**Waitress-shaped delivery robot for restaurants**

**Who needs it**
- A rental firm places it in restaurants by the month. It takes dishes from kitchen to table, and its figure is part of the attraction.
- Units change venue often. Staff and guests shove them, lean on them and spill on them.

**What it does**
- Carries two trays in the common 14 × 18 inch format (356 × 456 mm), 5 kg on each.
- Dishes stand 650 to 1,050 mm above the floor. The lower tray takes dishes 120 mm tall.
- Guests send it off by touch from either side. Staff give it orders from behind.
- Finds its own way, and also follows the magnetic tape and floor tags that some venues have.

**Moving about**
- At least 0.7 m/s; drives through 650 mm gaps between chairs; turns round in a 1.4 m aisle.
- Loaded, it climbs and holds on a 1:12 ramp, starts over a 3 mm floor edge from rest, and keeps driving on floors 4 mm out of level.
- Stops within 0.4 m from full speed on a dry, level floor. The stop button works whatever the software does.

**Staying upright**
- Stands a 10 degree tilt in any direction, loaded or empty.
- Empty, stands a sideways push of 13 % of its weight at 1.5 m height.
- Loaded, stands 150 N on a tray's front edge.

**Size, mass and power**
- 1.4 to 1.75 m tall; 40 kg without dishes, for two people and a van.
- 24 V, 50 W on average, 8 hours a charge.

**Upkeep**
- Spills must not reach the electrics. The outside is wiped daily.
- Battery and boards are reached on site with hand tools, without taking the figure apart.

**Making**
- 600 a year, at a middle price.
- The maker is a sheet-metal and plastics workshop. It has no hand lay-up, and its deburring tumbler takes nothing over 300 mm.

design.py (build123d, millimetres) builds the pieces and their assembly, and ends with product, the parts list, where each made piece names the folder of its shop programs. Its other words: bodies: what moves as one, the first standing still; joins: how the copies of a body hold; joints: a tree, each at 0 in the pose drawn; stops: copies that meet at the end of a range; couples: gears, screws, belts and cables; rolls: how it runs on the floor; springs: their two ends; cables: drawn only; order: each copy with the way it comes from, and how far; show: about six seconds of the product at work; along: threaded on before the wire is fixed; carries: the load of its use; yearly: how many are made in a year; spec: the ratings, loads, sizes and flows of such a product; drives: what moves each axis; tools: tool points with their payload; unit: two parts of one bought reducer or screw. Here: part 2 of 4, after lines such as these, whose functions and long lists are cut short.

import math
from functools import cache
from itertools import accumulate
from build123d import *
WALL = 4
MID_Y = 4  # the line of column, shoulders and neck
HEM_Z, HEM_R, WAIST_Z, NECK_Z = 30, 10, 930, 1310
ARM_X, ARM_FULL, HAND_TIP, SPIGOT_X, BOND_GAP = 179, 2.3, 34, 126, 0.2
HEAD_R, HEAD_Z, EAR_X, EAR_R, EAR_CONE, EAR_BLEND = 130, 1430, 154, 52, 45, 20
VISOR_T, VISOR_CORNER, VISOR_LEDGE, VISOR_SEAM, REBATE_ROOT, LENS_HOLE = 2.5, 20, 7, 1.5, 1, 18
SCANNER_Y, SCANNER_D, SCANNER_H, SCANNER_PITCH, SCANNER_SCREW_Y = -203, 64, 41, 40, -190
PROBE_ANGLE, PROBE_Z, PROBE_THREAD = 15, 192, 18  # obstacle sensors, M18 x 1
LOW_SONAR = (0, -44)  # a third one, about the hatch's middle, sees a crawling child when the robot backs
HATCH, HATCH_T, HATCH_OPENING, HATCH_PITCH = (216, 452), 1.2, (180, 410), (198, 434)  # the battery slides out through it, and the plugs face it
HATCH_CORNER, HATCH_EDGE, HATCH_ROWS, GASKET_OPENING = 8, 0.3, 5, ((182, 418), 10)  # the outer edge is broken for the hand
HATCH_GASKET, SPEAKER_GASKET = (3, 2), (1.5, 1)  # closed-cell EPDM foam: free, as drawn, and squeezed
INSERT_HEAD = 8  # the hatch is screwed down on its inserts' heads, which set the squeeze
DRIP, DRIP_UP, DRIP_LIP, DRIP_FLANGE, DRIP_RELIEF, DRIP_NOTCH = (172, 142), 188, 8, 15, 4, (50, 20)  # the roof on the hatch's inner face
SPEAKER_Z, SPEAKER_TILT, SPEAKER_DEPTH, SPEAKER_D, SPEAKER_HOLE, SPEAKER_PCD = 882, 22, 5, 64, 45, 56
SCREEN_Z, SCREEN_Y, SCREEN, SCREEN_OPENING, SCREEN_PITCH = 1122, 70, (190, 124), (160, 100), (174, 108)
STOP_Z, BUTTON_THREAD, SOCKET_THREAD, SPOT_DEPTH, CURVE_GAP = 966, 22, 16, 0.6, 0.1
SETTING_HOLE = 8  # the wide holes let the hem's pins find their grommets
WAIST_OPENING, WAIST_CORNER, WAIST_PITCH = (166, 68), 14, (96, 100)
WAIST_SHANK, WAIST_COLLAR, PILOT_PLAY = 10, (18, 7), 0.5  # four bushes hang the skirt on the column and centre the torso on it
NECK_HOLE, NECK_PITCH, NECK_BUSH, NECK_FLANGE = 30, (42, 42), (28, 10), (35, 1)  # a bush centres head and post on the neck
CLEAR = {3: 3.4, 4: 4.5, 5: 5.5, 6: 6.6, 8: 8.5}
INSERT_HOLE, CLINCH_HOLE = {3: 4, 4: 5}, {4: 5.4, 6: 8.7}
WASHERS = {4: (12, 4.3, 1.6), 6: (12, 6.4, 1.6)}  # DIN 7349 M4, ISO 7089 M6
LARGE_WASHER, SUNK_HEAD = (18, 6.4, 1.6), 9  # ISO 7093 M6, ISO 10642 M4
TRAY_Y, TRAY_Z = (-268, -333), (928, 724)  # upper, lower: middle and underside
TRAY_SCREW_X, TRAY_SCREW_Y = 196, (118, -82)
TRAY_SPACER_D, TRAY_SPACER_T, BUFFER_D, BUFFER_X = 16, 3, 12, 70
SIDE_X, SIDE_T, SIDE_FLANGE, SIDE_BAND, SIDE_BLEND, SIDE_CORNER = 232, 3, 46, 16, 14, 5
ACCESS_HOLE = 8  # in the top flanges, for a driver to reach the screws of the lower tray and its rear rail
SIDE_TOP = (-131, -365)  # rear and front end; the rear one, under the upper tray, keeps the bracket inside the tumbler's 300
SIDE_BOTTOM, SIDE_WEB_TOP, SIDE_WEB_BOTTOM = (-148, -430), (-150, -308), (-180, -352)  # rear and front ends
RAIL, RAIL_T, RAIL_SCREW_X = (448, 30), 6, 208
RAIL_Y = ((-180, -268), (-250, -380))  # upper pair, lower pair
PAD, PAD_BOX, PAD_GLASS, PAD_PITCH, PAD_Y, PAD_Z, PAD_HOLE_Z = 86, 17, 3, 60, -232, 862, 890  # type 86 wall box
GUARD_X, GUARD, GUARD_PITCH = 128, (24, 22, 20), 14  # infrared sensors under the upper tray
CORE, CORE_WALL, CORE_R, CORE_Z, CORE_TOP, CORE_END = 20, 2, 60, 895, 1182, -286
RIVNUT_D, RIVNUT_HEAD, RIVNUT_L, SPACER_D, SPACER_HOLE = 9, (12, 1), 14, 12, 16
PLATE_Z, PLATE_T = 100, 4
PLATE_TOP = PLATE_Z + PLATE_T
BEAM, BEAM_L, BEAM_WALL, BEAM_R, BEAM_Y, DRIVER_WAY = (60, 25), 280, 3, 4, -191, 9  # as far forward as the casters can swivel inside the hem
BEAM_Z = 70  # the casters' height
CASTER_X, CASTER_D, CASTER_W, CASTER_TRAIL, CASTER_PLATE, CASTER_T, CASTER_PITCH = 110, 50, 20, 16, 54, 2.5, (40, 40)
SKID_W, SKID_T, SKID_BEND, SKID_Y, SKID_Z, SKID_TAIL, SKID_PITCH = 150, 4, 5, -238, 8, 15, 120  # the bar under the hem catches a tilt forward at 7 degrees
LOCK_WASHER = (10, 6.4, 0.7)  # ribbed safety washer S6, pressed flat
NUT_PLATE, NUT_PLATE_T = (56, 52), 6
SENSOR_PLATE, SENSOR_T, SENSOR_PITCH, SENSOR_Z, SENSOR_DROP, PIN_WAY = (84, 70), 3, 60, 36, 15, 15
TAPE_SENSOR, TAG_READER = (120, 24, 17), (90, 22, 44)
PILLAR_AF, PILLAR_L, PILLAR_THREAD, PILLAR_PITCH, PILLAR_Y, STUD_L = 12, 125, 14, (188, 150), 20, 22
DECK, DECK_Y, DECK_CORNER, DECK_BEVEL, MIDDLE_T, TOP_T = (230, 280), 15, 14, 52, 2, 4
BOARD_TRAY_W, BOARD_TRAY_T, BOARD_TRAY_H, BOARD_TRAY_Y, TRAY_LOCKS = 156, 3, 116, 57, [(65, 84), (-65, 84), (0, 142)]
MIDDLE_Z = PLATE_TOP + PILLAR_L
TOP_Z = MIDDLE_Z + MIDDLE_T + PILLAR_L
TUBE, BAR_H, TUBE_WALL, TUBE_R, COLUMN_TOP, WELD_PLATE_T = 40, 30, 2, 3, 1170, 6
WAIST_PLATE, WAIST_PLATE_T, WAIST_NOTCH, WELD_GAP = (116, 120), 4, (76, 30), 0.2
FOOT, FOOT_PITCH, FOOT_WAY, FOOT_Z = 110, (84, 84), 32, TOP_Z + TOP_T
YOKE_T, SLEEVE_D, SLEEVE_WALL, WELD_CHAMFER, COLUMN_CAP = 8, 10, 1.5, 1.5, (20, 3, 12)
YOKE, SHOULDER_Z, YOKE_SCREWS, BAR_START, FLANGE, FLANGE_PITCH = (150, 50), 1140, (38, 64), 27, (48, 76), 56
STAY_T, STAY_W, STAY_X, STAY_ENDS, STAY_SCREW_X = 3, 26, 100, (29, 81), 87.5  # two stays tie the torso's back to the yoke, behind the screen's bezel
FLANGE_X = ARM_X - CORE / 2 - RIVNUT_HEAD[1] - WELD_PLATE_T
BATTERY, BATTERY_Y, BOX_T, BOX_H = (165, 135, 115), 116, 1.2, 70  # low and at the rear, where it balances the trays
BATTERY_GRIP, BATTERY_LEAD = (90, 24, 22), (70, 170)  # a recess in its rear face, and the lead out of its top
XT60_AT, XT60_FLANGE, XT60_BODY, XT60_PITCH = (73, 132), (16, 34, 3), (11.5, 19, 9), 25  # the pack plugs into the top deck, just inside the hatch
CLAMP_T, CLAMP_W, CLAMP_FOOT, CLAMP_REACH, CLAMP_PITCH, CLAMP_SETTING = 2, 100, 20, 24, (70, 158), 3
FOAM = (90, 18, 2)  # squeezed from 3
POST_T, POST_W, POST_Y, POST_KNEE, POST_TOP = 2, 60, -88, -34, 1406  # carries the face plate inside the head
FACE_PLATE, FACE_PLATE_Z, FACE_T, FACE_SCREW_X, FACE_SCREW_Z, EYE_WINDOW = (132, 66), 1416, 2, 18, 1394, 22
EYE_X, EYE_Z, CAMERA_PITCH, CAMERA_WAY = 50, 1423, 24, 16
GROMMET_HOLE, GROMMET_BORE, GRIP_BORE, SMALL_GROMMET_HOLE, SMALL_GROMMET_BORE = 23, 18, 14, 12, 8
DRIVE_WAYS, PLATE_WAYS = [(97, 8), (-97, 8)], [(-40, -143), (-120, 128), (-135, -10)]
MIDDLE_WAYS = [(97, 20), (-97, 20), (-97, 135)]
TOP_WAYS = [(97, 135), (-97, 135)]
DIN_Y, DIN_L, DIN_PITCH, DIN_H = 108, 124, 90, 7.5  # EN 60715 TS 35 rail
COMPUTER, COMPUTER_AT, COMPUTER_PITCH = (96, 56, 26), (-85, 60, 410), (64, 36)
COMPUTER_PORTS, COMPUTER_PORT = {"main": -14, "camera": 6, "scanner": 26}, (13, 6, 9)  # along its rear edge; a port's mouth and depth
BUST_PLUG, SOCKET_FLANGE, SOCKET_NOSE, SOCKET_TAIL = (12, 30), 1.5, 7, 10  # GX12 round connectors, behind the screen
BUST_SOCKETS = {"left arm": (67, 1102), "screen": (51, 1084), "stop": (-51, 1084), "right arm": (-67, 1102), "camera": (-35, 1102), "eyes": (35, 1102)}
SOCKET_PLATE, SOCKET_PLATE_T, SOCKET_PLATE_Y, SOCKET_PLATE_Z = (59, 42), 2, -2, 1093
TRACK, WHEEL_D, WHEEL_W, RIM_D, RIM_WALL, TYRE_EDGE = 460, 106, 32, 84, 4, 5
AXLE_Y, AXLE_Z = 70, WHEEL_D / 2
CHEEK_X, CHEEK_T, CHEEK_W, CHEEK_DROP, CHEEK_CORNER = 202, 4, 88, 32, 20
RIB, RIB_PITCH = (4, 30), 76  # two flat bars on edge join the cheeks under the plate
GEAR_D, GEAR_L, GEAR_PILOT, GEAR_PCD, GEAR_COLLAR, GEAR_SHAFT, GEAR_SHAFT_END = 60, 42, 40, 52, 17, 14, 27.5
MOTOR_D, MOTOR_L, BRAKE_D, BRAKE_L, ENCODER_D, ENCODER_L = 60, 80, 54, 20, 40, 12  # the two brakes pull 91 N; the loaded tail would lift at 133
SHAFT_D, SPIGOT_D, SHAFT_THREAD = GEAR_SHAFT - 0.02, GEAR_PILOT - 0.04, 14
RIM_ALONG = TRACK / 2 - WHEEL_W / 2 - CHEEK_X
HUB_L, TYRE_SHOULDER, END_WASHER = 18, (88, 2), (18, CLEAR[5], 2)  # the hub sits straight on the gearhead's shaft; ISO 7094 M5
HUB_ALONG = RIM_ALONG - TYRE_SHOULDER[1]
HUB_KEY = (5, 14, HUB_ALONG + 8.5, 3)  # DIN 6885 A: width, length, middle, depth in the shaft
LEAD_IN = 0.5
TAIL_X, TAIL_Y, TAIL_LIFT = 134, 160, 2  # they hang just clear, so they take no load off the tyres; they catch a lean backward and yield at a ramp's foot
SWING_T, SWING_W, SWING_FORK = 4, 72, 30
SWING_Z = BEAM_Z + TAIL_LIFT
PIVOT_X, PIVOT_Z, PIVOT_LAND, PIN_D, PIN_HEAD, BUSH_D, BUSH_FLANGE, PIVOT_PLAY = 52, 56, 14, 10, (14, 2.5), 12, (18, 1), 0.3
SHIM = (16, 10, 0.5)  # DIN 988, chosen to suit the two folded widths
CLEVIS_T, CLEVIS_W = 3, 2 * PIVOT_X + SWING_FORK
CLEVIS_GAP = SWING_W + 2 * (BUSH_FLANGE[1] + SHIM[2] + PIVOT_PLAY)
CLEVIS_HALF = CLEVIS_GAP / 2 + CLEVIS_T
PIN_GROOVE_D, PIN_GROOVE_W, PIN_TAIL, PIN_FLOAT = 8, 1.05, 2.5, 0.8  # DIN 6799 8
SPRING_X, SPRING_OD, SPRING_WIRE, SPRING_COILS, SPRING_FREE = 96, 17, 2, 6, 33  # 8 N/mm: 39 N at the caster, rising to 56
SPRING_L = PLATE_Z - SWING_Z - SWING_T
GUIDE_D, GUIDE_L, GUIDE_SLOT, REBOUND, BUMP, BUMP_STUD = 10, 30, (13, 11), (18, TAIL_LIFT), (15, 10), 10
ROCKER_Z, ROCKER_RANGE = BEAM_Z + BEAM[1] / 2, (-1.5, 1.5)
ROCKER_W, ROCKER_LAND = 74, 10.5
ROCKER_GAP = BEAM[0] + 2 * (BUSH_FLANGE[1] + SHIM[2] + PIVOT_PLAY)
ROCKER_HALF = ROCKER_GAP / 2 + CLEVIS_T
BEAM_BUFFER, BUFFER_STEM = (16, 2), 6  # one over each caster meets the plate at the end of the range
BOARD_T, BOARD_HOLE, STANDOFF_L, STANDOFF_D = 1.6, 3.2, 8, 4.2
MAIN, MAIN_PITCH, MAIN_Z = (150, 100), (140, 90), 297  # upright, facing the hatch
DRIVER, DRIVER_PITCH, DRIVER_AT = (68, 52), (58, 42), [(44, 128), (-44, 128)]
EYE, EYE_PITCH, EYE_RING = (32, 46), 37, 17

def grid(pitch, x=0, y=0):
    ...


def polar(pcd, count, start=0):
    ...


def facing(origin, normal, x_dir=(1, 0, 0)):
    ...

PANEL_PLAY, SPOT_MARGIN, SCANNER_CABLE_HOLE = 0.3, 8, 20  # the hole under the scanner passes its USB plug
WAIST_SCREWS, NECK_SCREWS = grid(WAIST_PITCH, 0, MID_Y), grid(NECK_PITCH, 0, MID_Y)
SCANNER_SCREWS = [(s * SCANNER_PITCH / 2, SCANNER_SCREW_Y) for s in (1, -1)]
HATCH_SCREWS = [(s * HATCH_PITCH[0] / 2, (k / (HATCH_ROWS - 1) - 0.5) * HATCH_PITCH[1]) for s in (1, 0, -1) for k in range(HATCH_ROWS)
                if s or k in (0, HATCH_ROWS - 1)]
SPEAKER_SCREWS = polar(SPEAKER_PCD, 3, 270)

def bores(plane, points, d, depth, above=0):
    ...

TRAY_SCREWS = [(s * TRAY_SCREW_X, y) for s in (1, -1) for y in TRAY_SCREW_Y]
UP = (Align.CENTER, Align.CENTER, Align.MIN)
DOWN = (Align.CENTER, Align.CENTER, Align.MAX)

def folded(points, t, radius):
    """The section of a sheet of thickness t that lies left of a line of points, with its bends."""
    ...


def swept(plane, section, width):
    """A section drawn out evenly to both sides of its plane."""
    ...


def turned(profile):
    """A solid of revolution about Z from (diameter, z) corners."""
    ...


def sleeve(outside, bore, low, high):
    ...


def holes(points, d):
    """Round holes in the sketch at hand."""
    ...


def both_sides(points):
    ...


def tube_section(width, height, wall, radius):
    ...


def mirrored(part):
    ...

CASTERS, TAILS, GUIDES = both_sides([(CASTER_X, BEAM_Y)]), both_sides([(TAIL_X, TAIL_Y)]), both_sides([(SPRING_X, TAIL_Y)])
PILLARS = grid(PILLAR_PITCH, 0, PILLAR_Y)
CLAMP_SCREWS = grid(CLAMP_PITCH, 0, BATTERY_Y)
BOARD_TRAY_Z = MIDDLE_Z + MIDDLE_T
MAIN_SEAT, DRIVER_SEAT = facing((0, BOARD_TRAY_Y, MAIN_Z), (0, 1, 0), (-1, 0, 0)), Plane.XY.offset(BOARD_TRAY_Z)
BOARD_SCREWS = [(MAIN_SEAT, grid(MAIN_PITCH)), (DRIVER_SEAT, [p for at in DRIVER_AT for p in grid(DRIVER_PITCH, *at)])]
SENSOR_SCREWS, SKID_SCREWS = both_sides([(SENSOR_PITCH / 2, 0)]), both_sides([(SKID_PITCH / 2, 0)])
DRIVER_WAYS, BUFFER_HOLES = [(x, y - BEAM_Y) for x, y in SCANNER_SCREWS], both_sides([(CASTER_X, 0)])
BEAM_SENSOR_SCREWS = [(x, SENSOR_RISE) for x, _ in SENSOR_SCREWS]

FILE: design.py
# ---------------------------------------------------------------- drive axle
GEAR_SCREWS = polar(GEAR_PCD, 4, 45)


def make_drive_cheek():
    """Built about the axle; its top edge is welded to the chassis plate."""
    with BuildPart() as cheek:
        with BuildSketch() as sketch:
            with Locations((0, -CHEEK_DROP)):
                Rectangle(CHEEK_W, PLATE_Z - AXLE_Z + CHEEK_DROP, align=(Align.CENTER, Align.MIN))
            fillet(sketch.vertices().group_by(Axis.Y)[0], CHEEK_CORNER)
            holes([(0, 0)], GEAR_PILOT)
            holes(GEAR_SCREWS, CLEAR[5])
        extrude(amount=CHEEK_T)
    return cheek.part


def make_axle_rib():
    """The front one carries the tag reader."""
    with BuildPart() as rib:
        Box(2 * CHEEK_X, *RIB)
        add(bores(Plane.XZ, SENSOR_SCREWS, 3, RIB[0], RIB[0]), mode=Mode.SUBTRACT)
    return rib.part


# ---------------------------------------------------------------- suspension
CLEVIS_PINS, CLEVIS_SENSOR_SCREWS = both_sides([(PIVOT_X, PIVOT_Z - PLATE_Z)]), [(x, -SENSOR_DROP) for x, _ in SENSOR_SCREWS]
CLEVIS_BACK = Plane.XZ.offset(-CLEVIS_HALF)
ROCKER_PIN = [(0, ROCKER_Z - PLATE_Z)]


def make_pivot_bracket():
    """One channel under the battery takes both swing arms, and the rear tape sensor on its back."""
    half, low = CLEVIS_HALF, PIVOT_Z - PIVOT_LAND - PLATE_Z
    with BuildPart() as bracket:
        add(swept(Plane.YZ, folded([(half, low), (half, 0), (-half, 0), (-half, low)], CLEVIS_T, CLEVIS_T), CLEVIS_W))
        fillet(bracket.edges().filter_by(Axis.Y).group_by(Axis.Z)[0], 10)
        add([*bores(Plane.XZ, CLEVIS_PINS, PIN_D, half + 1, half + 1), *bores(CLEVIS_BACK, CLEVIS_SENSOR_SCREWS, 3, 1, 2 * CLEVIS_T)], mode=Mode.SUBTRACT)
    return bracket.part


def make_beam_bracket():
    """A channel astride the caster beam holds both ends of its pin, and the front tape sensor on its back."""
    half, low = ROCKER_HALF, ROCKER_Z - ROCKER_LAND - PLATE_Z
    with BuildPart() as bracket:
        add(swept(Plane.YZ, folded([(half, low), (half, 0), (-half, 0), (-half, low)], CLEVIS_T, CLEVIS_T), ROCKER_W))
        fillet(bracket.edges().filter_by(Axis.Y).group_by(Axis.Z)[0], 10)
        add([*bores(Plane.XZ, ROCKER_PIN, PIN_D, half + 1, half + 1), *bores(Plane.XZ.offset(-half), CLEVIS_SENSOR_SCREWS, 3, 1, 2 * CLEVIS_T),
             *bores(Plane.XY, DRIVER_WAYS, DRIVER_WAY, 2 * CLEVIS_T, 1)], mode=Mode.SUBTRACT)
    return bracket.part


def make_swing_arm():
    """Built about its pivot: a fork round the pin, and a tongue with the spring's seat and the caster under its end."""
    half, t, web, reach = SWING_W / 2, SWING_T, SWING_Z - PIVOT_Z, TAIL_X - PIVOT_X
    with BuildPart() as arm:
        add(swept(Plane.YZ, folded([(half, -PIVOT_LAND), (half, web + t), (-half, web + t), (-half, -PIVOT_LAND)], t, t), SWING_FORK))
        fillet(arm.edges().filter_by(Axis.Y).group_by(Axis.Z)[0], 8)
        with BuildSketch(Plane.XY.offset(web)) as tongue:
            Rectangle(reach + NUT_PLATE[0] / 2, SWING_W - 4 * t, align=(Align.MIN, Align.CENTER))
            fillet(tongue.vertices().group_by(Axis.X)[-1], 6)
            holes(grid(CASTER_PITCH, reach), CLEAR[6])
            with Locations((SPRING_X - PIVOT_X + (GUIDE_SLOT[0] - GUIDE_SLOT[1]) / 2, 0)):
                SlotOverall(*GUIDE_SLOT, mode=Mode.SUBTRACT)
        extrude(amount=t)
        add(bores(Plane.XZ, [(0, 0)], BUSH_D, half + 1, half + 1), mode=Mode.SUBTRACT)
    return arm.part


PIN_GRIP, ROCKER_GRIP = (2 * half + PIN_FLOAT for half in (CLEVIS_HALF, ROCKER_HALF))
PIN_SHANK, PIN_NOSE = PIN_D - 0.04, PIN_GROOVE_W + PIN_TAIL


def headed_pin(grip):
    (head, thick), end = PIN_HEAD, grip + PIN_NOSE
    with BuildPart() as pin:
        add(turned([(0, -thick), (head - 2 * LEAD_IN, -thick), (head, LEAD_IN - thick), (head, 0), (PIN_SHANK, 0), (PIN_SHANK, end - LEAD_IN),
                    (PIN_SHANK - 2 * LEAD_IN, end), (0, end)]))
        add(sleeve(head, PIN_GROOVE_D, grip, grip + PIN_GROOVE_W), mode=Mode.SUBTRACT)
    return pin.part


def make_pivot_pin():
    return headed_pin(PIN_GRIP)


def make_beam_pin():
    return headed_pin(ROCKER_GRIP)


def make_spring():
    return sleeve(SPRING_OD, SPRING_OD - 2 * SPRING_WIRE, 0, SPRING_L)


# ---------------------------------------------------------------- wheel unit, along Z
def key_shape(height):
    """The hub's key as it lies in the gearhead's shaft, on the +X side; taller, its seat."""
    width, length, middle, sunk = HUB_KEY
    with BuildPart() as shape:
        with BuildSketch(Plane.YZ.offset(GEAR_SHAFT / 2 - sunk)):
            with Locations((0, middle)):
                SlotOverall(length, width, rotation=90)
        extrude(amount=height)
    return shape.part


RIM_END, HUB_END, KEYWAY_TOP = RIM_ALONG + WHEEL_W, HUB_ALONG + HUB_L, GEAR_SHAFT / 2 + 2.3


def make_hub():
    c, inside, shoulder = LEAD_IN, RIM_D - 2 * RIM_WALL, TYRE_SHOULDER[0]
    with BuildPart() as hub:
        add(turned([(GEAR_SHAFT, HUB_ALONG + c), (GEAR_SHAFT + 2 * c, HUB_ALONG), (shoulder - 2 * c, HUB_ALONG), (shoulder, HUB_ALONG + c),
                    (shoulder, RIM_ALONG), (RIM_D, RIM_ALONG), (RIM_D, RIM_END - c), (RIM_D - 2 * c, RIM_END), (inside, RIM_END), (inside, HUB_END),
                    (GEAR_SHAFT, HUB_END)]))
        with Locations((0, 0, HUB_ALONG)):
            Box(KEYWAY_TOP, HUB_KEY[0], HUB_L, align=(Align.MIN, Align.CENTER, Align.MIN), mode=Mode.SUBTRACT)
    return hub.part


def make_tyre():
    with BuildPart() as tyre:
        add(sleeve(WHEEL_D, RIM_D + 0.05, -WHEEL_W / 2, WHEEL_W / 2))
        fillet(tyre.edges().filter_by(GeomType.CIRCLE).group_by(SortBy.RADIUS)[-1], TYRE_EDGE)
    return tyre.part


# ---------------------------------------------------------------- column, shoulders and arm cores
COLUMN_Z = FOOT_Z + WELD_PLATE_T


def make_column_foot():
    with BuildPart() as foot:
        with BuildSketch():
            RectangleRounded(FOOT, FOOT, 10)
            holes(grid(FOOT_PITCH), CLEAR[6])
            holes([(0, 0)], GROMMET_HOLE)
        extrude(amount=WELD_PLATE_T)
    return foot.part


def make_column():
    with BuildPart() as column:
        extrude(tube_section(TUBE, TUBE, TUBE_WALL, TUBE_R), amount=COLUMN_TOP - COLUMN_Z)
    return column.part


WAIST_PLATE_Z = WAIST_Z - WALL - WAIST_PLATE_T


def make_waist_plate():
    """The skirt hangs on it by its four corners."""
    with BuildPart() as plate:
        with BuildSketch() as sketch:
            Rectangle(*WAIST_PLATE)
            with Locations(*[(0, s * WAIST_PLATE[1] / 2) for s in (1, -1)]):
                Rectangle(WAIST_NOTCH[0], 2 * WAIST_NOTCH[1], mode=Mode.SUBTRACT)
            fillet(sketch.vertices(), 6)
            RectangleRounded(TUBE + WELD_GAP, TUBE + WELD_GAP, TUBE_R, mode=Mode.SUBTRACT)
            holes(grid(WAIST_PITCH), 5)
        extrude(amount=WAIST_PLATE_T)
    return plate.part


WAIST_BUSH_L = WALL + WAIST_COLLAR[1]


def make_waist_bush():
    """Its shank takes the screw's pull off the nylon, and its collar leads into the torso's floor."""
    collar, c = WAIST_COLLAR[0], 2 * LEAD_IN
    return turned([(CLEAR[5], 0), (WAIST_SHANK - 2 * LEAD_IN, 0), (WAIST_SHANK, LEAD_IN), (WAIST_SHANK, WALL), (collar, WALL), (collar, WAIST_BUSH_L - c),
                   (collar - 2 * c, WAIST_BUSH_L), (CLEAR[5], WAIST_BUSH_L)])


YOKE_HOLES = both_sides([(x, 0) for x in YOKE_SCREWS])


def make_yoke():
    with BuildPart() as yoke:
        with BuildSketch():
            RectangleRounded(*YOKE, 8)
            holes(YOKE_HOLES, 6)
        extrude(amount=YOKE_T)
    return yoke.part


def make_socket_plate():
    """Built about the column's middle; one stands out from each of its sides, and the column's loom ends in them."""
    with BuildPart() as plate:
        with BuildSketch() as sketch:
            with Locations((TUBE / 2, 0)):
                Rectangle(*SOCKET_PLATE, align=(Align.MIN, Align.CENTER))
            fillet(sketch.vertices().group_by(Axis.X)[-1], 6)
            holes([(x, z - SOCKET_PLATE_Z) for x, z in BUST_SOCKETS.values() if x > 0], BUST_PLUG[0] + PANEL_PLAY)
        extrude(amount=SOCKET_PLATE_T / 2, both=True)
    return plate.part


def make_shoulder_bar():
    with BuildPart() as bar:
        extrude(Plane.YZ.offset(BAR_START) * tube_section(TUBE, BAR_H, TUBE_WALL, TUBE_R), amount=FLANGE_X - BAR_START)
        add(bores(Plane.XZ, [(x, 0) for x in YOKE_SCREWS], SLEEVE_D + 0.1, TUBE, TUBE), mode=Mode.SUBTRACT)
        chamfer([e for e in bar.edges().filter_by(GeomType.CIRCLE) if abs(abs(e.arc_center.Y) - TUBE / 2) < 0.01], WELD_CHAMFER)
    return bar.part


def make_crush_sleeve():
    return sleeve(SLEEVE_D, SLEEVE_D - 2 * SLEEVE_WALL, 0, TUBE)


STAY_FOOT, STAY_EAR = MID_Y + TUBE / 2, SCREEN_Y - WALL - CURVE_GAP


def make_torso_stay():
    """Built about the shoulder's height. Its foot lies under a bar's two screws, whose wide holes let the torso stand at its own height."""
    line = [(STAY_ENDS[0], STAY_FOOT), (STAY_X, STAY_FOOT), (STAY_X, STAY_EAR), (STAY_ENDS[1], STAY_EAR)]
    with BuildPart() as stay:
        add(swept(Plane.XY, folded(line, STAY_T, STAY_T), STAY_W))
        add([*bores(Plane.XZ.offset(-STAY_FOOT), [(x, 0) for x in YOKE_SCREWS], SETTING_HOLE, 2 * STAY_T, 1),
             *bores(Plane.XZ.offset(-STAY_EAR), [(STAY_SCREW_X, 0)], CLINCH_HOLE[4], 1, 2 * STAY_T)], mode=Mode.SUBTRACT)
    return stay.part


FLANGE_HOLES = [(0, s * FLANGE_PITCH / 2) for s in (1, -1)]


def make_shoulder_flange():
    with BuildPart() as flange:
        with BuildSketch():
            RectangleRounded(*FLANGE, 8)
            holes(FLANGE_HOLES, CLEAR[6])
        extrude(amount=WELD_PLATE_T)
    return flange.part


CORE_SHOULDER_HOLES = [(MID_Y, SHOULDER_Z + z) for _, z in FLANGE_HOLES]
CORE_HAND_HOLES = [(0, y) for y in RAIL_Y[0]]


def make_arm_core():
    with BuildPart() as core:
        with BuildLine(Plane.YZ) as path:
            FilletPolyline((MID_Y, CORE_TOP), (MID_Y, CORE_Z), (CORE_END, CORE_Z), radius=CORE_R)
        sweep(Pos(0, MID_Y, CORE_TOP) * tube_section(CORE, CORE, CORE_WALL, TUBE_R), path.wire())
        add([*bores(Plane.YZ, CORE_SHOULDER_HOLES, RIVNUT_D, CORE, CORE), *bores(Plane.XY.offset(CORE_Z), CORE_HAND_HOLES, RIVNUT_D, 0, CORE)],
            mode=Mode.SUBTRACT)
    return core.part


# ---------------------------------------------------------------- tray frame
SIDE_TOP_Z, SIDE_BOTTOM_Z = (z - TRAY_SPACER_T for z in TRAY_Z)  # upper faces of the two flanges
RAIL_Z = [z - SIDE_T - RAIL_T for z in (SIDE_TOP_Z, SIDE_BOTTOM_Z)]
SPACER_Z = CORE_Z + CORE / 2 + RIVNUT_HEAD[1]
SPACER_L = RAIL_Z[0] - SPACER_Z
PAD_SCREWS = [(PAD_Y + s * PAD_PITCH / 2, PAD_Z) for s in (1, -1)]
GUARD_SCREWS = both_sides([(GUARD_X + s * GUARD_PITCH / 2, 0) for s in (1, -1)])
ACCESS_HOLES = [(TRAY_SCREW_X, TRAY_Y[1] + TRAY_SCREW_Y[0]), (RAIL_SCREW_X, RAIL_Y[1][0])]


def make_side_bracket_left():
    top, bottom, inner = SIDE_TOP_Z, SIDE_BOTTOM_Z - SIDE_T, SIDE_X - SIDE_FLANGE
    high, low = top - SIDE_BAND, bottom + SIDE_BAND
    with BuildPart() as bracket:
        add(swept(Plane.XZ, folded([(inner, bottom), (SIDE_X, bottom), (SIDE_X, top), (inner, top)], SIDE_T, SIDE_T), 1000))
        with BuildSketch(Plane.YZ) as side:
            rear, front = ([(SIDE_TOP[k], top), (SIDE_TOP[k], high), (SIDE_WEB_TOP[k], high), (SIDE_WEB_BOTTOM[k], low), (SIDE_BOTTOM[k], low),
                            (SIDE_BOTTOM[k], bottom)] for k in (0, 1))
            Polygon(*rear[::-1], *front, align=None)
            fillet([v for v in side.vertices() if round(v.X) in SIDE_WEB_TOP + SIDE_WEB_BOTTOM], SIDE_BLEND)
            fillet([v for v in side.vertices() if round(v.X) in SIDE_TOP + SIDE_BOTTOM and round(v.Y) in (high, low)], SIDE_CORNER)
            holes(PAD_SCREWS, CLEAR[4])
            holes([(PAD_Y, PAD_HOLE_Z)], SMALL_GROMMET_HOLE)
        extrude(amount=SIDE_X + 1, mode=Mode.INTERSECT)
        fillet(bracket.edges().filter_by(Axis.Z).group_by(Axis.X)[0], SIDE_CORNER)
        for z, tray_y, rails in zip((SIDE_TOP_Z, SIDE_BOTTOM_Z), TRAY_Y, RAIL_Y):
            flange = Plane.XY.offset(z)
            add([*bores(flange, [(TRAY_SCREW_X, tray_y + y) for y in TRAY_SCREW_Y], CLINCH_HOLE[4], 2 * SIDE_T, 1),
                 *bores(flange, [(RAIL_SCREW_X, y) for y in rails], CLEAR[5], 2 * SIDE_T, 1)], mode=Mode.SUBTRACT)
        add(bores(Plane.XY.offset(SIDE_TOP_Z), ACCESS_HOLES, ACCESS_HOLE, 2 * SIDE_T, 1), mode=Mode.SUBTRACT)
    return bracket.part


def make_side_bracket_right():
    return mirrored(make_side_bracket_left())


def make_cross_rail():
    with BuildPart() as rail:
        with BuildSketch():
            RectangleRounded(*RAIL, 3)
            holes(both_sides([(ARM_X, 0)]), CLEAR[6])
            holes(both_sides([(RAIL_SCREW_X, 0)]), 5)
            holes(GUARD_SCREWS, CLEAR[4])
        extrude(amount=RAIL_T)
    return rail.part


def make_rail_spacer():
    return sleeve(SPACER_D, CLEAR[6], 0, SPACER_L)


# ---------------------------------------------------------------- inside the head, and the hatch
POST_Z = NECK_Z + WALL
FACE_SCREWS = both_sides([(FACE_SCREW_X, FACE_SCREW_Z)])
EYES = both_sides([(EYE_X, EYE_Z)])
EYE_SCREWS = [(x, z + s * EYE_PITCH / 2) for x, z in EYES for s in (1, -1)]
CAMERA_SCREWS = both_sides([(CAMERA_PITCH / 2, HEAD_Z)])
FACE_BACK = Plane.XZ.offset(-POST_Y)

def make_head_post():
    line = [(POST_Y, POST_TOP), (POST_Y, POST_Z + POST_KNEE - POST_Y), (POST_KNEE, POST_Z), (MID_Y + POST_W / 2, POST_Z)]
    with BuildPart() as post:
        add(swept(Plane.YZ, folded(line, POST_T, POST_T), POST_W))
        foot = Plane.XY.offset(POST_Z)
        add([*bores(foot, [(0, MID_Y)], NECK_FLANGE[0] + PILOT_PLAY, 1, 3), *bores(foot, NECK_SCREWS, CLINCH_HOLE[4], 1, 3),
             *bores(FACE_BACK, FACE_SCREWS, CLINCH_HOLE[4], 3, 1)], mode=Mode.SUBTRACT)
    return post.part


def make_face_plate():
    with BuildPart() as plate:
        with BuildSketch():
            with Locations((0, FACE_PLATE_Z)):
                RectangleRounded(*FACE_PLATE, 6)
            with Locations(*EYES):
                RectangleRounded(EYE_WINDOW, EYE_WINDOW, 4, mode=Mode.SUBTRACT)
            holes(FACE_SCREWS, CLEAR[4])
            holes(EYE_SCREWS, STANDOFF_D)
            holes(CAMERA_SCREWS, CLEAR[3])
            holes([(0, HEAD_Z)], CAMERA_WAY)
        extrude(amount=FACE_T)
    return plate.part


def make_hatch():
    with BuildPart() as hatch:
        with BuildSketch():
            RectangleRounded(*HATCH, HATCH_CORNER)
            holes(HATCH_SCREWS, CLEAR[4])
            holes([LOW_SONAR], PROBE_THREAD + PANEL_PLAY)
        extrude(amount=HATCH_T)
        chamfer(hatch.faces().sort_by(Axis.Z)[-1].outer_wire().edges(), HATCH_EDGE)
    return hatch.part


def make_hatch_gasket():
    with BuildPart() as gasket:
        with BuildSketch():
            RectangleRounded(*HATCH, HATCH_CORNER)
            RectangleRounded(*GASKET_OPENING[0], GASKET_OPENING[1], mode=Mode.SUBTRACT)
            holes(HATCH_SCREWS, INSERT_HEAD)
        extrude(amount=HATCH_GASKET[0])
    return gasket.part


def make_speaker_gasket():
    with BuildPart() as gasket:
        with BuildSketch():
            Circle(SPEAKER_D / 2)
            holes([(0, 0)], SPEAKER_HOLE)
            holes(SPEAKER_SCREWS, CLEAR[3])
        extrude(amount=SPEAKER_GASKET[0])
    return gasket.part


def make_drip_roof():
    """It falls forward from the hatch over switchgear, plugs and computer, sheds ahead of them, and comes away with the hatch."""
    (width, length), t = DRIP, HATCH_T
    with BuildPart() as roof:
        gutter = folded([(-width / 2, DRIP_LIP), (-width / 2, 0), (width / 2, 0), (width / 2, DRIP_LIP)], t, t)
        add(swept(Plane.XZ.offset((length + DRIP_RELIEF) / 2), gutter, length - DRIP_RELIEF))
        add(swept(Plane.YZ, folded([(-2 * DRIP_RELIEF, 0), (0, 0), (0, DRIP_FLANGE)], t, t), width - 2 * DRIP_RELIEF))
        with BuildSketch(), Locations((0, -length)):
            RectangleRounded(DRIP_NOTCH[0], 2 * DRIP_NOTCH[1], 4)
        extrude(amount=t, mode=Mode.SUBTRACT)
    return roof.part


# ---------------------------------------------------------------- boards
EYE_HOLES = [(0, s * EYE_PITCH / 2) for s in (1, -1)]


def board(size, screws):
    with BuildPart() as blank:
        with BuildSketch():
            RectangleRounded(*size, 3)
            holes(screws, BOARD_HOLE)
        extrude(amount=BOARD_T)
    return blank.part


def make_main_board():
    return board(MAIN, grid(MAIN_PITCH))


def make_driver_board():
    return board(DRIVER, grid(DRIVER_PITCH))


def make_eye_board():
    return board(EYE, EYE_HOLES)


# ---------------------------------------------------------------- bought: gearmotor, along Z with its flange face at 0
MOTOR_END = -GEAR_L - MOTOR_L
BRAKE_END = MOTOR_END - BRAKE_L
ROTOR_SHAFT = 6


def make_gearhead():
    with BuildPart() as case:
        add(turned([(ROTOR_SHAFT + 2, -GEAR_L), (GEAR_D, -GEAR_L), (GEAR_D, 0), (SPIGOT_D, 0), (SPIGOT_D, 2), (GEAR_COLLAR + 0.05, 2),
                    (GEAR_COLLAR + 0.05, -12), (48, -12), (48, 4 - GEAR_L), (ROTOR_SHAFT + 2, 4 - GEAR_L)]))
        add(bores(Plane.XY, GEAR_SCREWS, 5, 10), mode=Mode.SUBTRACT)
    return case.part


def make_gearhead_output():
    """It runs in the gearhead's own two ball bearings, rated for 500 N across the shaft; a tyre carries 160 N, and twice that if the other lifts."""
    tapped_to = GEAR_SHAFT_END - SHAFT_THREAD
    with BuildPart() as output:
        add(turned([(0, -24), (11, -24), (11, 4.1 - GEAR_L), (46, 4.1 - GEAR_L), (46, -12.1), (GEAR_COLLAR, -12.1), (GEAR_COLLAR, HUB_ALONG),
                    (SHAFT_D, HUB_ALONG), (SHAFT_D, GEAR_SHAFT_END - LEAD_IN), (SHAFT_D - 2 * LEAD_IN, GEAR_SHAFT_END), (5, GEAR_SHAFT_END), (5, tapped_to),
                    (0, tapped_to)]))
        add(key_shape(GEAR_SHAFT), mode=Mode.SUBTRACT)
    return output.part


def make_motor_stator():
    bore = ROTOR_SHAFT + 0.05
    return turned([(bore, MOTOR_END), (MOTOR_D - 2, MOTOR_END), (MOTOR_D, MOTOR_END + 1), (MOTOR_D, -GEAR_L), (bore, -GEAR_L), (bore, -GEAR_L - 6),
                   (38, -GEAR_L - 6), (38, MOTOR_END + 6), (bore, MOTOR_END + 6)])


def make_motor_rotor():
    tail, back, front, s = BRAKE_END - ENCODER_L + 3, MOTOR_END + 6.1, -GEAR_L - 6.1, ROTOR_SHAFT
    return turned([(0, tail), (s, tail), (s, back), (16, back), (16, back + 10), (37, back + 10), (37, front - 3), (12, front - 3), (12, front), (s, front),
                   (s, -24.5), (0, -24.5)])


def make_brake():
    return sleeve(BRAKE_D, ROTOR_SHAFT + 1, BRAKE_END, MOTOR_END)


def make_encoder():
    low = BRAKE_END - ENCODER_L
    return turned([(0, low), (ENCODER_D - 2, low), (ENCODER_D, low + 1), (ENCODER_D, BRAKE_END), (ROTOR_SHAFT + 1, BRAKE_END), (ROTOR_SHAFT + 1, low + 2),
                   (0, low + 2)])


# ---------------------------------------------------------------- bought: caster, about its swivel at floor level
RACE_Z = BEAM_Z - CASTER_T - 6


def make_caster_plate():
    with BuildPart() as plate:
        with BuildSketch(Plane.XY.offset(BEAM_Z - CASTER_T)):
            RectangleRounded(CASTER_PLATE, CASTER_PLATE, 6)
            holes(grid(CASTER_PITCH), CLEAR[6])
        extrude(amount=CASTER_T)
        add(turned([(0, RACE_Z - 6), (16, RACE_Z - 6), (16, RACE_Z - 4.1), (10, RACE_Z - 4.1), (10, RACE_Z), (40, RACE_Z), (40, BEAM_Z - CASTER_T),
                    (0, BEAM_Z - CASTER_T)]))
    return plate.part


def make_caster_fork():
    top, gap, hub = RACE_Z - 0.05, CASTER_W / 2 + 0.3, (CASTER_TRAIL, CASTER_D / 2)
    with BuildPart() as fork:
        add(sleeve(40, 10.1, RACE_Z - 4, top))
        with BuildSketch(Plane.YZ.offset(gap), Plane.YZ.offset(-gap - CASTER_T)):
            Polygon((-14, top), (-14, top - 8), (hub[0] - 7, hub[1] - 4), (hub[0] + 8, hub[1]), (14, top), align=None)
            with Locations(hub):
                Circle(8.5)
        extrude(amount=CASTER_T)
        add(bores(Plane.YZ, [hub], 6, gap + 4, gap + 4))
    return fork.part


def make_caster_wheel():
    with BuildPart() as wheel:
        add(sleeve(CASTER_D, 6.1, -CASTER_W / 2, CASTER_W / 2))
        fillet(wheel.edges().filter_by(GeomType.CIRCLE).group_by(SortBy.RADIUS)[-1], 3)
    return wheel.part


# ---------------------------------------------------------------- bought: electrics, each standing on its mounting face
def case(size, corner, screws=(), d=4, depth=8):
    """A unit's housing with tapped holes in its mounting face."""
    with BuildPart() as housing:
        with BuildSketch():
            RectangleRounded(size[0], size[1], corner)
        extrude(amount=size[2])
        if screws:
            add(bores(Plane.XY, screws, d, 0, depth), mode=Mode.SUBTRACT)
    return housing.part


def make_battery():
    with BuildPart() as pack:
        Box(*BATTERY, align=UP)
        fillet(pack.edges(), 4)
        width, height, depth = BATTERY_GRIP
        with BuildSketch(Plane.YZ), Locations((BATTERY[1] / 2, BATTERY[2] - 2 * height)):
            Polygon((0, 0), (0, height), (-6, height), (-6, height + 12), (-depth, height + 12), (-depth, 0), align=None)
        extrude(amount=width / 2, both=True, mode=Mode.SUBTRACT)
    return pack.part


def make_battery_socket():
    """Its flange lies on the deck, and its mouth looks down through it."""
    with BuildPart() as socket:
        add(case(XT60_FLANGE, 5))
        with BuildSketch():
            RectangleRounded(*XT60_BODY[:2], 2)
        extrude(amount=XT60_BODY[2], both=True)
        with BuildSketch(Plane.XY.offset(-XT60_BODY[2])):
            RectangleRounded(XT60_BODY[0] - 3, XT60_BODY[1] - 3, 1)
        extrude(amount=8, mode=Mode.SUBTRACT)
        add(bores(Plane.XY, [(0, s * XT60_PITCH / 2) for s in (1, -1)], CLEAR[3], 0, XT60_FLANGE[2]), mode=Mode.SUBTRACT)
    return socket.part


def make_foam_pad():
    return case(FOAM, 3)


def make_tape_sensor():
    return case(TAPE_SENSOR, 2, SENSOR_SCREWS)


def make_tag_reader():
    return case(TAG_READER, 2, SENSOR_SCREWS)


def make_guard_sensor():
    with BuildPart() as sensor:
        add(case(GUARD, 2, both_sides([(GUARD_PITCH / 2, 0)])))
        add(bores(Plane.XZ.offset(-GUARD[1] / 2), [(0, GUARD[2] / 2)], 10, 1, 0))
    return sensor.part


SCANNER_THREADS = [(x, y - SCANNER_Y) for x, y in SCANNER_SCREWS]


def make_scanner():
    d = SCANNER_D
    with BuildPart() as scanner:
        add(turned([(0, 0), (d, 0), (d, 9), (d - 5, 11), (d - 5, SCANNER_H - 3), (d - 11, SCANNER_H), (0, SCANNER_H)]))
        add(bores(Plane.XY, SCANNER_THREADS, 3, 0, 7), mode=Mode.SUBTRACT)
    return scanner.part


PROBE_OUT, PROBE_IN, NUT_T = 14, 36, 3


def make_obstacle_sensor():
    d = PROBE_THREAD
    return turned([(0, -PROBE_IN), (d - 1, -PROBE_IN), (d, 0.5 - PROBE_IN), (d, PROBE_OUT), (d - 4, PROBE_OUT), (d - 4, PROBE_OUT - 1), (0, PROBE_OUT - 1)])


SONAR_IN = 22


def make_ultrasonic_sensor():
    d = PROBE_THREAD
    return turned([(0, -SONAR_IN), (d - 1, -SONAR_IN), (d, 0.5 - SONAR_IN), (d, 0), (d + 5, 0), (d + 5, 1), (d + 1, 3), (d - 3, 3), (d - 3, 2), (0, 2)])


def hex_nut(across, d, height):
    with BuildPart() as nut:
        with BuildSketch():
            RegularPolygon(across / 2, 6, major_radius=False)
            Circle(d / 2, mode=Mode.SUBTRACT)
        extrude(amount=height)
    return nut.part


BUTTON_IN, SOCKET_IN, STOP_IN, STOP_TRAVEL = 30, 16, 40, 4


def make_power_button():
    d = BUTTON_THREAD
    return turned([(0, -BUTTON_IN), (d - 3, -BUTTON_IN), (d - 3, -16), (d, -16), (d, 0), (d + 4, 0), (d + 4, 1), (d, 2.5), (d - 4, 2.5), (d - 4, 1.5),
                   (0, 1.5)])


def make_stop_switch():
    d = BUTTON_THREAD
    return turned([(0, -STOP_IN), (d - 1, -STOP_IN), (d - 1, -16), (d, -16), (d, 0), (d + 6, 0), (d + 6, 5), (d, 8),
                   (14.1, 8), (14.1, 3), (17.1, 3), (17.1, -STOP_TRAVEL), (0, -STOP_TRAVEL)])


def make_stop_knob():
    return turned([(0, 0), (17, 0), (17, 3), (14, 3), (14, 13), (30, 15), (30, 20), (22, 23), (0, 24)])


def make_charge_socket():
    d = SOCKET_THREAD
    return turned([(0, -SOCKET_IN), (d - 3, -SOCKET_IN), (d - 3, -11), (d, -11), (d, 0), (d + 5, 0), (d + 5, 2), (d, 2), (d, 7), (d - 3, 7), (d - 3, 1),
                   (0, 1)])


SPEAKER_IN, GRILLE_H, GRILLE_RINGS = 20, 4.5, (8, 20, 32)


def make_speaker():
    with BuildPart() as speaker:
        add(turned([(0, -SPEAKER_IN), (28, -SPEAKER_IN), (28, -10), (SPEAKER_HOLE - 1, -5), (SPEAKER_HOLE - 1, 0), (SPEAKER_D, 0), (SPEAKER_D, 2),
                    (SPEAKER_HOLE + 3, 2), (SPEAKER_HOLE - 3, GRILLE_H), (0, GRILLE_H)]))
        add([*(sleeve(d + 6, d, GRILLE_H - 1.5, GRILLE_H) for d in GRILLE_RINGS), *bores(Plane.XY, SPEAKER_SCREWS, CLEAR[3], 0, 3)], mode=Mode.SUBTRACT)
    return speaker.part


SCREEN_T, SCREEN_IN, GLASS = 5, 24, (154, 90)


def make_screen():
    with BuildPart() as screen:
        with BuildSketch():
            RectangleRounded(*SCREEN, 6)
            RectangleRounded(*GLASS, 1, mode=Mode.SUBTRACT)
            holes(grid(SCREEN_PITCH), CLEAR[4])
        extrude(amount=SCREEN_T)
        with BuildSketch():
            RectangleRounded(SCREEN_OPENING[0] - 2, SCREEN_OPENING[1] - 2, 7)
        extrude(amount=-SCREEN_IN)
    return screen.part


def make_screen_glass():
    return case((*GLASS, SCREEN_T - 1), 1)


PAD_ENTRY, PAD_BACK, PAD_SEAM = 8, 7, 0.6  # a seam runs round where the bezel clips on the back box


def make_pad_box():
    with BuildPart() as box:
        add(case((PAD, PAD, PAD_BOX), 3, both_sides([(PAD_PITCH / 2, 0)])))
        add(bores(Plane.XY, [(0, PAD_HOLE_Z - PAD_Z)], 20, 0, PAD_ENTRY), mode=Mode.SUBTRACT)
        with BuildSketch(Plane.XY.offset(PAD_BACK)):
            Rectangle(2 * PAD, 2 * PAD)
            RectangleRounded(PAD - 2 * PAD_SEAM, PAD - 2 * PAD_SEAM, 3, mode=Mode.SUBTRACT)
        extrude(amount=PAD_SEAM, mode=Mode.SUBTRACT)
    return box.part


def make_pad_face():
    return case((PAD - 5, PAD - 5, PAD_GLASS), 2)


def make_camera():
    reach = HEAD_R - MID_Y + POST_Y - FACE_T - 0.8
    with BuildPart() as camera:
        add(case((32, 32, 10), 3, both_sides([(CAMERA_PITCH / 2, 0)]), 3, 7))
        add(turned([(0, 10), (LENS_HOLE - 1, 10), (LENS_HOLE - 1, reach), (11, reach), (8, reach - 2), (0, reach - 1)]))
    return camera.part


def make_computer():
    """It stands on its end, with all its ports in the edge that faces the hatch."""
    with BuildPart() as computer:
        add(case(COMPUTER, 4, grid(COMPUTER_PITCH)))
        with Locations((0, 0, COMPUTER[2])), GridLocations(0, 8, 1, 6):
            Box(COMPUTER[0], 4, 4, align=DOWN, mode=Mode.SUBTRACT)
        with BuildSketch(Plane.XZ.offset(COMPUTER[1] / 2)), Locations(*[(x, COMPUTER[2] / 2) for x in COMPUTER_PORTS.values()]):
            Rectangle(*COMPUTER_PORT[:2])
        extrude(amount=-COMPUTER_PORT[2], mode=Mode.SUBTRACT)
    return computer.part


def make_round_socket(d):
    """Its poles and their keyway are left undrawn."""
    return turned([(0, -SOCKET_TAIL), (d - 3, -SOCKET_TAIL), (d - 3, -SOCKET_NOSE), (d, -SOCKET_NOSE), (d, 0), (d + 3, 0), (d + 3, SOCKET_FLANGE),
                   (d, SOCKET_FLANGE), (d, SOCKET_NOSE), (0, SOCKET_NOSE)])


def make_round_plug(d, reach):
    """As it sits on its socket, held by its screw ring."""
    mouth, floor, ring = SOCKET_FLANGE + 1, SOCKET_NOSE, SOCKET_NOSE + 4
    return turned([(0, floor), (d, floor), (d, mouth), (d + 3, mouth), (d + 3, ring), (d - 1, ring), (d - 1, reach - 6), (d - 4, reach), (0, reach)])


def make_din_rail():
    half = [(17.5, DIN_H), (12.5, DIN_H), (12.5, 1)], [(13.5, 0), (13.5, DIN_H - 1), (17.5, DIN_H - 1)]
    outline = [*half[1], *half[0], *[(-y, z) for y, z in (half[1] + half[0])[::-1]]]
    with BuildPart() as rail:
        with BuildSketch(Plane.YZ):
            Polygon(*outline, align=None)
        extrude(amount=DIN_L / 2, both=True)
        add(bores(Plane.XY, both_sides([(DIN_PITCH / 2, 0)]), CLEAR[4], 1, 2), mode=Mode.SUBTRACT)
    return rail.part


DIN_SHOULDER, DIN_TERMINAL = 42, 31
DIN_UNITS = {"end": (54, 8), "fuse": (41, 17.5), "charge fuse": (23, 17.5), "breaker": (5, 17.5), "relay": (-18, 27),
             "terminal": (-41, 17.5)}  # place along the rail, width


def din_unit(name, height):
    """A modular unit that hooks under the rail's lips; z = 0 is the rail's face."""
    half = [(17.55, 0), (17.55, -1.05), (16.9, -1.05), (18, -4), (39, -4), (39, DIN_SHOULDER), (22, DIN_SHOULDER), (22, height)]
    with BuildPart() as unit:
        with BuildSketch(Plane.YZ):
            Polygon(*half, *[(-y, z) for y, z in half[::-1]], align=None)
        extrude(amount=DIN_UNITS[name][1] / 2, both=True)
    return unit.part


def make_fuse_holder():
    return din_unit("fuse", 58)


def make_breaker():
    with BuildPart() as breaker:
        add(din_unit("breaker", 58))
        with Locations((0, 8, 58)):
            Box(12, 8, 9, align=UP)
    return breaker.part


def make_relay():
    return din_unit("relay", 64)


def make_terminal_block():
    return din_unit("terminal", 46)


def make_end_stop():
    return din_unit("end", 44)


# ---------------------------------------------------------------- bought: fasteners and small standard parts
CAP_HEAD, BUTTON_HEAD = {4: 7, 5: 8.5, 6: 10}, {3: (5.7, 1.65), 4: (7.6, 2.2), 5: (9.5, 2.75), 6: (10.5, 3.3)}


def screw(head, d, length, key):
    """head: the corners of the head's outline, from its bearing face up."""
    top, tip = head[-1][1], 0.12 * d
    with BuildPart() as fastener:
        add(turned([(0, -length), (d - 2 * tip, -length), (d, tip - length), (d, 0), *head, (0, top)]))
        with BuildSketch(Plane.XY.offset(top)):
            RegularPolygon(key / 2, 6, major_radius=False)
        extrude(amount=-0.55 * top, mode=Mode.SUBTRACT)
    return fastener.part


@cache
def make_cap_screw(d, length):
    return screw([(CAP_HEAD[d], 0), (CAP_HEAD[d], 0.9 * d), (0.9 * CAP_HEAD[d], d)], d, length, d - 1)


@cache
def make_button_screw(d, length):
    across, high = BUTTON_HEAD[d]
    return screw([(across, 0), (across, 0.15 * high), (0.85 * across, 0.55 * high), (0.55 * across, high)], d, length, {3: 2, 4: 2.5, 5: 3, 6: 4}[d])


FLANGED_HEAD = (9.4, 0.8)  # ISO 7380-2 M4
NECK_SCREW_L = 14


def make_flanged_screw():
    (flange, thick), (across, high) = FLANGED_HEAD, BUTTON_HEAD[4]
    return screw([(flange, 0), (flange, thick), (0.9 * across, thick), (0.55 * across, high)], 4, NECK_SCREW_L, 2.5)


def make_sunk_screw(length):
    with BuildPart() as fastener:
        add(turned([(0, -length), (3.2, -length), (4, 0.4 - length), (4, 2 - SUNK_HEAD / 2), (SUNK_HEAD, 0), (0, 0)]))
        with BuildSketch():
            RegularPolygon(1.25, 6, major_radius=False)
        extrude(amount=-1.8, mode=Mode.SUBTRACT)
    return fastener.part


def make_guide_bolt():
    with BuildPart() as bolt:
        add(turned([(0, -GUIDE_L - 13), (7, -GUIDE_L - 13), (8, -GUIDE_L - 12.5), (8, -GUIDE_L), (GUIDE_D - 0.03, -GUIDE_L), (GUIDE_D - 0.03, 0), (16, 0),
                    (16, 7), (0, 7)]))
        with BuildSketch(Plane.XY.offset(7)):
            RegularPolygon(2.5, 6, major_radius=False)
        extrude(amount=-4, mode=Mode.SUBTRACT)
    return bolt.part


LOCK_NUTS = {4: (7, 3.2, 5, 6.6, 5.6), 6: (10, 5.2, 7, 9.4, 8), 8: (13, 6.8, 9.2, 12.2, 10.4)}
CLINCH_BODY = {4: (7.9, 2), 6: (11, 4)}


def make_lock_nut(d):
    across, hexagon, height, collar, top = LOCK_NUTS[d]
    with BuildPart() as nut:
        add(hex_nut(across, d, hexagon))
        add(turned([(d, hexagon), (collar, hexagon), (top, height), (d, height)]))
    return nut.part


def make_insert(d):
    return sleeve(INSERT_HOLE[d], d, -WALL, 0)


def make_headed_insert():
    """Its knurl, 0.4 over the hole, melts into the wall and is left undrawn."""
    return turned([(4, -WALL), (INSERT_HOLE[4], -WALL), (INSERT_HOLE[4], 0), (INSERT_HEAD, 0), (INSERT_HEAD, HATCH_GASKET[1]), (4, HATCH_GASKET[1])])


def make_standoff():
    return sleeve(STANDOFF_D, 3, 0, STANDOFF_L)


def make_clinch_nut(d):
    body, height = CLINCH_BODY[d]
    return turned([(d, -0.9), (CLINCH_HOLE[d], -0.9), (CLINCH_HOLE[d], 0), (body, 0), (body, height), (d, height)])


def make_rivet_nut():
    head, thick = RIVNUT_HEAD
    return turned([(6, -RIVNUT_L), (RIVNUT_D, -RIVNUT_L), (RIVNUT_D, 0), (head, 0), (head, thick), (6.6, thick), (6.6, -5), (6, -5)])


def make_bush():
    flange, thick = BUSH_FLANGE
    return turned([(PIN_D + 0.02, -SWING_T), (BUSH_D + 0.04, -SWING_T), (BUSH_D + 0.04, 0), (flange, 0), (flange, thick), (PIN_D + 0.02, thick)])


def make_neck_bush():
    (bore, length), (flange, thick) = NECK_BUSH, NECK_FLANGE
    seat, end = NECK_HOLE + 0.04, thick - length
    return turned([(bore, end), (seat - 2 * LEAD_IN, end), (seat, end + LEAD_IN), (seat, 0), (flange, 0), (flange, thick), (bore, thick)])


def make_e_clip():
    with BuildPart() as ring:
        add(sleeve(16, PIN_GROOVE_D, 0, 1))
        Box(16, 6.5, 2, align=(Align.MIN, Align.CENTER, Align.CENTER), mode=Mode.SUBTRACT)
    return ring.part


def make_hub_key():
    return key_shape(HUB_KEY[0])


def make_bump_stop():
    d, height = BUMP
    return turned([(0, -height), (d - 1, -height), (d, 0.5 - height), (d, 0), (4, 0), (4, BUMP_STUD), (0, BUMP_STUD)])


def make_beam_buffer():
    (d, height), stem, under = BEAM_BUFFER, BUFFER_STEM, -BEAM_WALL
    return turned([(0, under - 3), (stem - 1, under - 3), (stem + 1.6, under - 0.5), (stem + 1.6, under), (stem, under), (stem, 0), (d, 0), (d, height / 2),
                   (d - 3 * height, height), (0, height)])


def make_column_cap():
    bore, top, plug = COLUMN_CAP
    with BuildPart() as cap:
        for size, corner, height in ((TUBE, TUBE_R, top), (TUBE - 2 * TUBE_WALL, TUBE_R - TUBE_WALL, -plug)):
            with BuildSketch():
                RectangleRounded(size, size, corner)
                Circle(bore / 2, mode=Mode.SUBTRACT)
            extrude(amount=height)
    return cap.part


def make_foot(d, height):
    return turned([(0, -height), (d - 0.4 * height, -height), (d, 0), (0, 0)])


def make_grommet(hole, bore, sheet):
    lip, barb = hole + 5, hole + 1.6
    return turned([(bore, -2), (hole - 1, -2), (barb, -0.5), (barb, 0), (hole, 0), (hole, sheet), (lip, sheet), (lip, sheet + 2), (bore, sheet + 2)])


def make_washer(outside, bore, thick):
    return sleeve(outside, bore, 0, thick)


def make_stud():
    return turned([(0, -STUD_L), (4.8, -STUD_L), (6, 0.6 - STUD_L), (6, 0), (0, 0)])


# ---------------------------------------------------------------- where each copy stands; left before right
SIDES = (1, -1)
TURNED_OVER = Rot(180, 0, 0)
DRIVES = [facing((s * CHEEK_X, AXLE_Y, AXLE_Z), (s, 0, 0), (0, 0, 1)) for s in SIDES]
SENSOR_SEATS = [facing((0, y, SENSOR_Z), (0, s, 0), (-s, 0, 0))
                for y, s in ((BEAM_Y + ROCKER_HALF, 1), (TAIL_Y + CLEVIS_HALF, 1), (AXLE_Y - (RIB_PITCH + RIB[0]) / 2, -1))]  # tape, tape, tag
SWIVELS = [(x, y, lift) for places, lift in ((CASTERS, 0), (TAILS, TAIL_LIFT)) for x, y in places]
BUST_SEATS = {name: facing((x, SOCKET_PLATE_Y, z), (0, 1, 0)) for name, (x, z) in BUST_SOCKETS.items()}
PAD_SEATS = [facing((s * SIDE_X, PAD_Y, PAD_Z), (s, 0, 0), (0, s, 0)) for s in SIDES]
FLANGE_SEATS = [facing((s * FLANGE_X, MID_Y, SHOULDER_Z), (s, 0, 0), (0, s, 0)) for s in SIDES]
BACK_OF_BARS = facing((0, MID_Y + TUBE / 2, SHOULDER_Z), (0, 1, 0))
BOX_Z, DIN_Z = PLATE_TOP + BOX_T, FOOT_Z + DIN_H
GUIDE_Z = PLATE_Z - GUIDE_L
WASHER_T = {d: size[2] for d, size in WASHERS.items()}
SHIM_Y, ROCKER_SHIM_Y = (gap / 2 - PIVOT_PLAY - SHIM[2] for gap in (CLEVIS_GAP, ROCKER_GAP))
NUT_SEAT = -WALL - NUT_T - 2 * CURVE_GAP
TRAY_FIXINGS = [(x, y + middle, z) for middle, z in zip(TRAY_Y, TRAY_Z) for x, y in TRAY_SCREWS]


def over(z, points=((0, 0),)):
    return [Pos(x, y, z) for x, y in points]


def under(z, points):
    return [at * TURNED_OVER for at in over(z, points)]


def on(planes, z=0, points=((0, 0),)):
    return [plane.location * at for plane in planes for at in over(z, points)]


def behind(planes, z, points=((0, 0),)):
    return [at * TURNED_OVER for at in on(planes, z, points)]


def on_pivots(y, way):
    """One on each swing arm's pin, y behind its middle, pointing rearward (1) or forward (-1)."""
    return [facing((s * PIVOT_X, TAIL_Y + y, PIVOT_Z), (0, way, 0), (0, 0, 1)).location for s in SIDES]


def on_rocker(y, way):
    """The same on the caster beam's pin."""
    return facing((0, BEAM_Y + y, ROCKER_Z), (0, way, 0), (0, 0, 1)).location


def in_turn(*rows):
    return [at for group in zip(*rows) for at in group]


AT = {
    "Gearhead": on(DRIVES),
    "Gear screw": on(DRIVES, CHEEK_T, GEAR_SCREWS),
    "Tyre": on(DRIVES, RIM_ALONG + WHEEL_W / 2),
    "End washer": on(DRIVES, HUB_END),
    "End screw": on(DRIVES, HUB_END + END_WASHER[2]),
    "Drive cheek": [facing(seat.origin, seat.z_dir, (0, s, 0)).location for seat, s in zip(DRIVES, SIDES)],
    "Axle rib": over(PLATE_Z - RIB[1] / 2, [(0, AXLE_Y - s * RIB_PITCH / 2) for s in SIDES]),
    "Swing arm": [facing((s * PIVOT_X, TAIL_Y, PIVOT_Z), (0, 0, 1), (s, 0, 0)).location for s in SIDES],
    "Pivot bush": in_turn(on_pivots(SWING_W / 2, 1), on_pivots(-SWING_W / 2, -1)) + [on_rocker(s * BEAM[0] / 2, s) for s in SIDES],
    "Pivot shim": in_turn(on_pivots(SHIM_Y, 1), on_pivots(-SHIM_Y, -1)) + [on_rocker(s * ROCKER_SHIM_Y, s) for s in SIDES],
    "Pivot pin": on_pivots(CLEVIS_HALF, -1),
    "Beam pin": [on_rocker(ROCKER_HALF, -1)],
    "Beam buffer": over(BEAM_Z + BEAM[1], CASTERS),
    "Spring": over(SWING_Z + SWING_T, GUIDES),
    "Guide bolt": under(GUIDE_Z, GUIDES),
    "Guide nut": over(PLATE_TOP, GUIDES),
    "Rebound buffer": over(GUIDE_Z, GUIDES),
    "Bump stop": over(PLATE_Z, TAILS),
    "Bump stop nut": over(PLATE_TOP, TAILS),
    "Nut plate": over(BEAM_Z + BEAM_WALL, CASTERS) + over(SWING_Z + SWING_T, TAILS),
    "Caster plate": [Pos(at) for at in SWIVELS],
    "Caster wheel": [Pos(x, y + CASTER_TRAIL, lift + CASTER_D / 2) * Rot(0, 90, 0) for x, y, lift in SWIVELS],
    "Caster screw": [at for x, y, lift in SWIVELS for at in under(lift + BEAM_Z - CASTER_T, grid(CASTER_PITCH, x, y))],
    "Skid lock washer": under(BEAM_Z - SKID_T, [(x, BEAM_Y) for x, _ in SKID_SCREWS]),
    "Skid screw": under(BEAM_Z - SKID_T - LOCK_WASHER[2], [(x, BEAM_Y) for x, _ in SKID_SCREWS]),
    "Sensor plate": on(SENSOR_SEATS),
    "Tape sensor": on(SENSOR_SEATS[:2], SENSOR_T),
    "Tag reader": on(SENSOR_SEATS[2:], SENSOR_T),
    "Sensor screw": behind(SENSOR_SEATS, 0, SENSOR_SCREWS),
    "Sensor plate screw": on(SENSOR_SEATS, SENSOR_T, BEAM_SENSOR_SCREWS),
    "Battery clamp": [Pos(0, BATTERY_Y, BOX_Z) * Rot(0, 0, turn) for turn in (180, 0)],

    "Foam pad": over(BOX_Z + BATTERY[2], [(0, BATTERY_Y - s * ((BATTERY[1] - CLAMP_REACH) / 2 - 1)) for s in SIDES])
    + [facing((s * BATTERY[0] / 2, BATTERY_Y, BOX_Z + BOX_H - FOAM[1]), (s, 0, 0), (0, 1, 0)).location for s in SIDES],
    "Clamp washer": over(BOX_Z + CLAMP_T, CLAMP_SCREWS),
    "Clamp screw": over(BOX_Z + CLAMP_T + WASHER_T[4], CLAMP_SCREWS),
    "Pillar": over(PLATE_TOP, PILLARS) + over(MIDDLE_Z + MIDDLE_T, PILLARS),
    "Pillar screw": under(PLATE_Z, PILLARS) + over(FOOT_Z, PILLARS),
    "Pillar stud": over(MIDDLE_Z + (MIDDLE_T + STUD_L) / 2, PILLARS),
    "Lead grip": over(PLATE_Z, DRIVE_WAYS),
    "Plate grommet": over(PLATE_Z, PLATE_WAYS),
    "Top grommet": over(TOP_Z, TOP_WAYS),
    "Deck grommet": over(MIDDLE_Z, MIDDLE_WAYS),
    "Deck nut": under(MIDDLE_Z, TRAY_LOCKS),
    "Deck screw": over(BOARD_TRAY_Z + BOARD_TRAY_T, TRAY_LOCKS),
    "Board standoff": [at for seat, points in BOARD_SCREWS for at in on([seat], 0, points)],
    "Driver board": on([DRIVER_SEAT], STANDOFF_L, DRIVER_AT),
    "Board screw": [at for seat, points in BOARD_SCREWS for at in on([seat], STANDOFF_L + BOARD_T, points)],
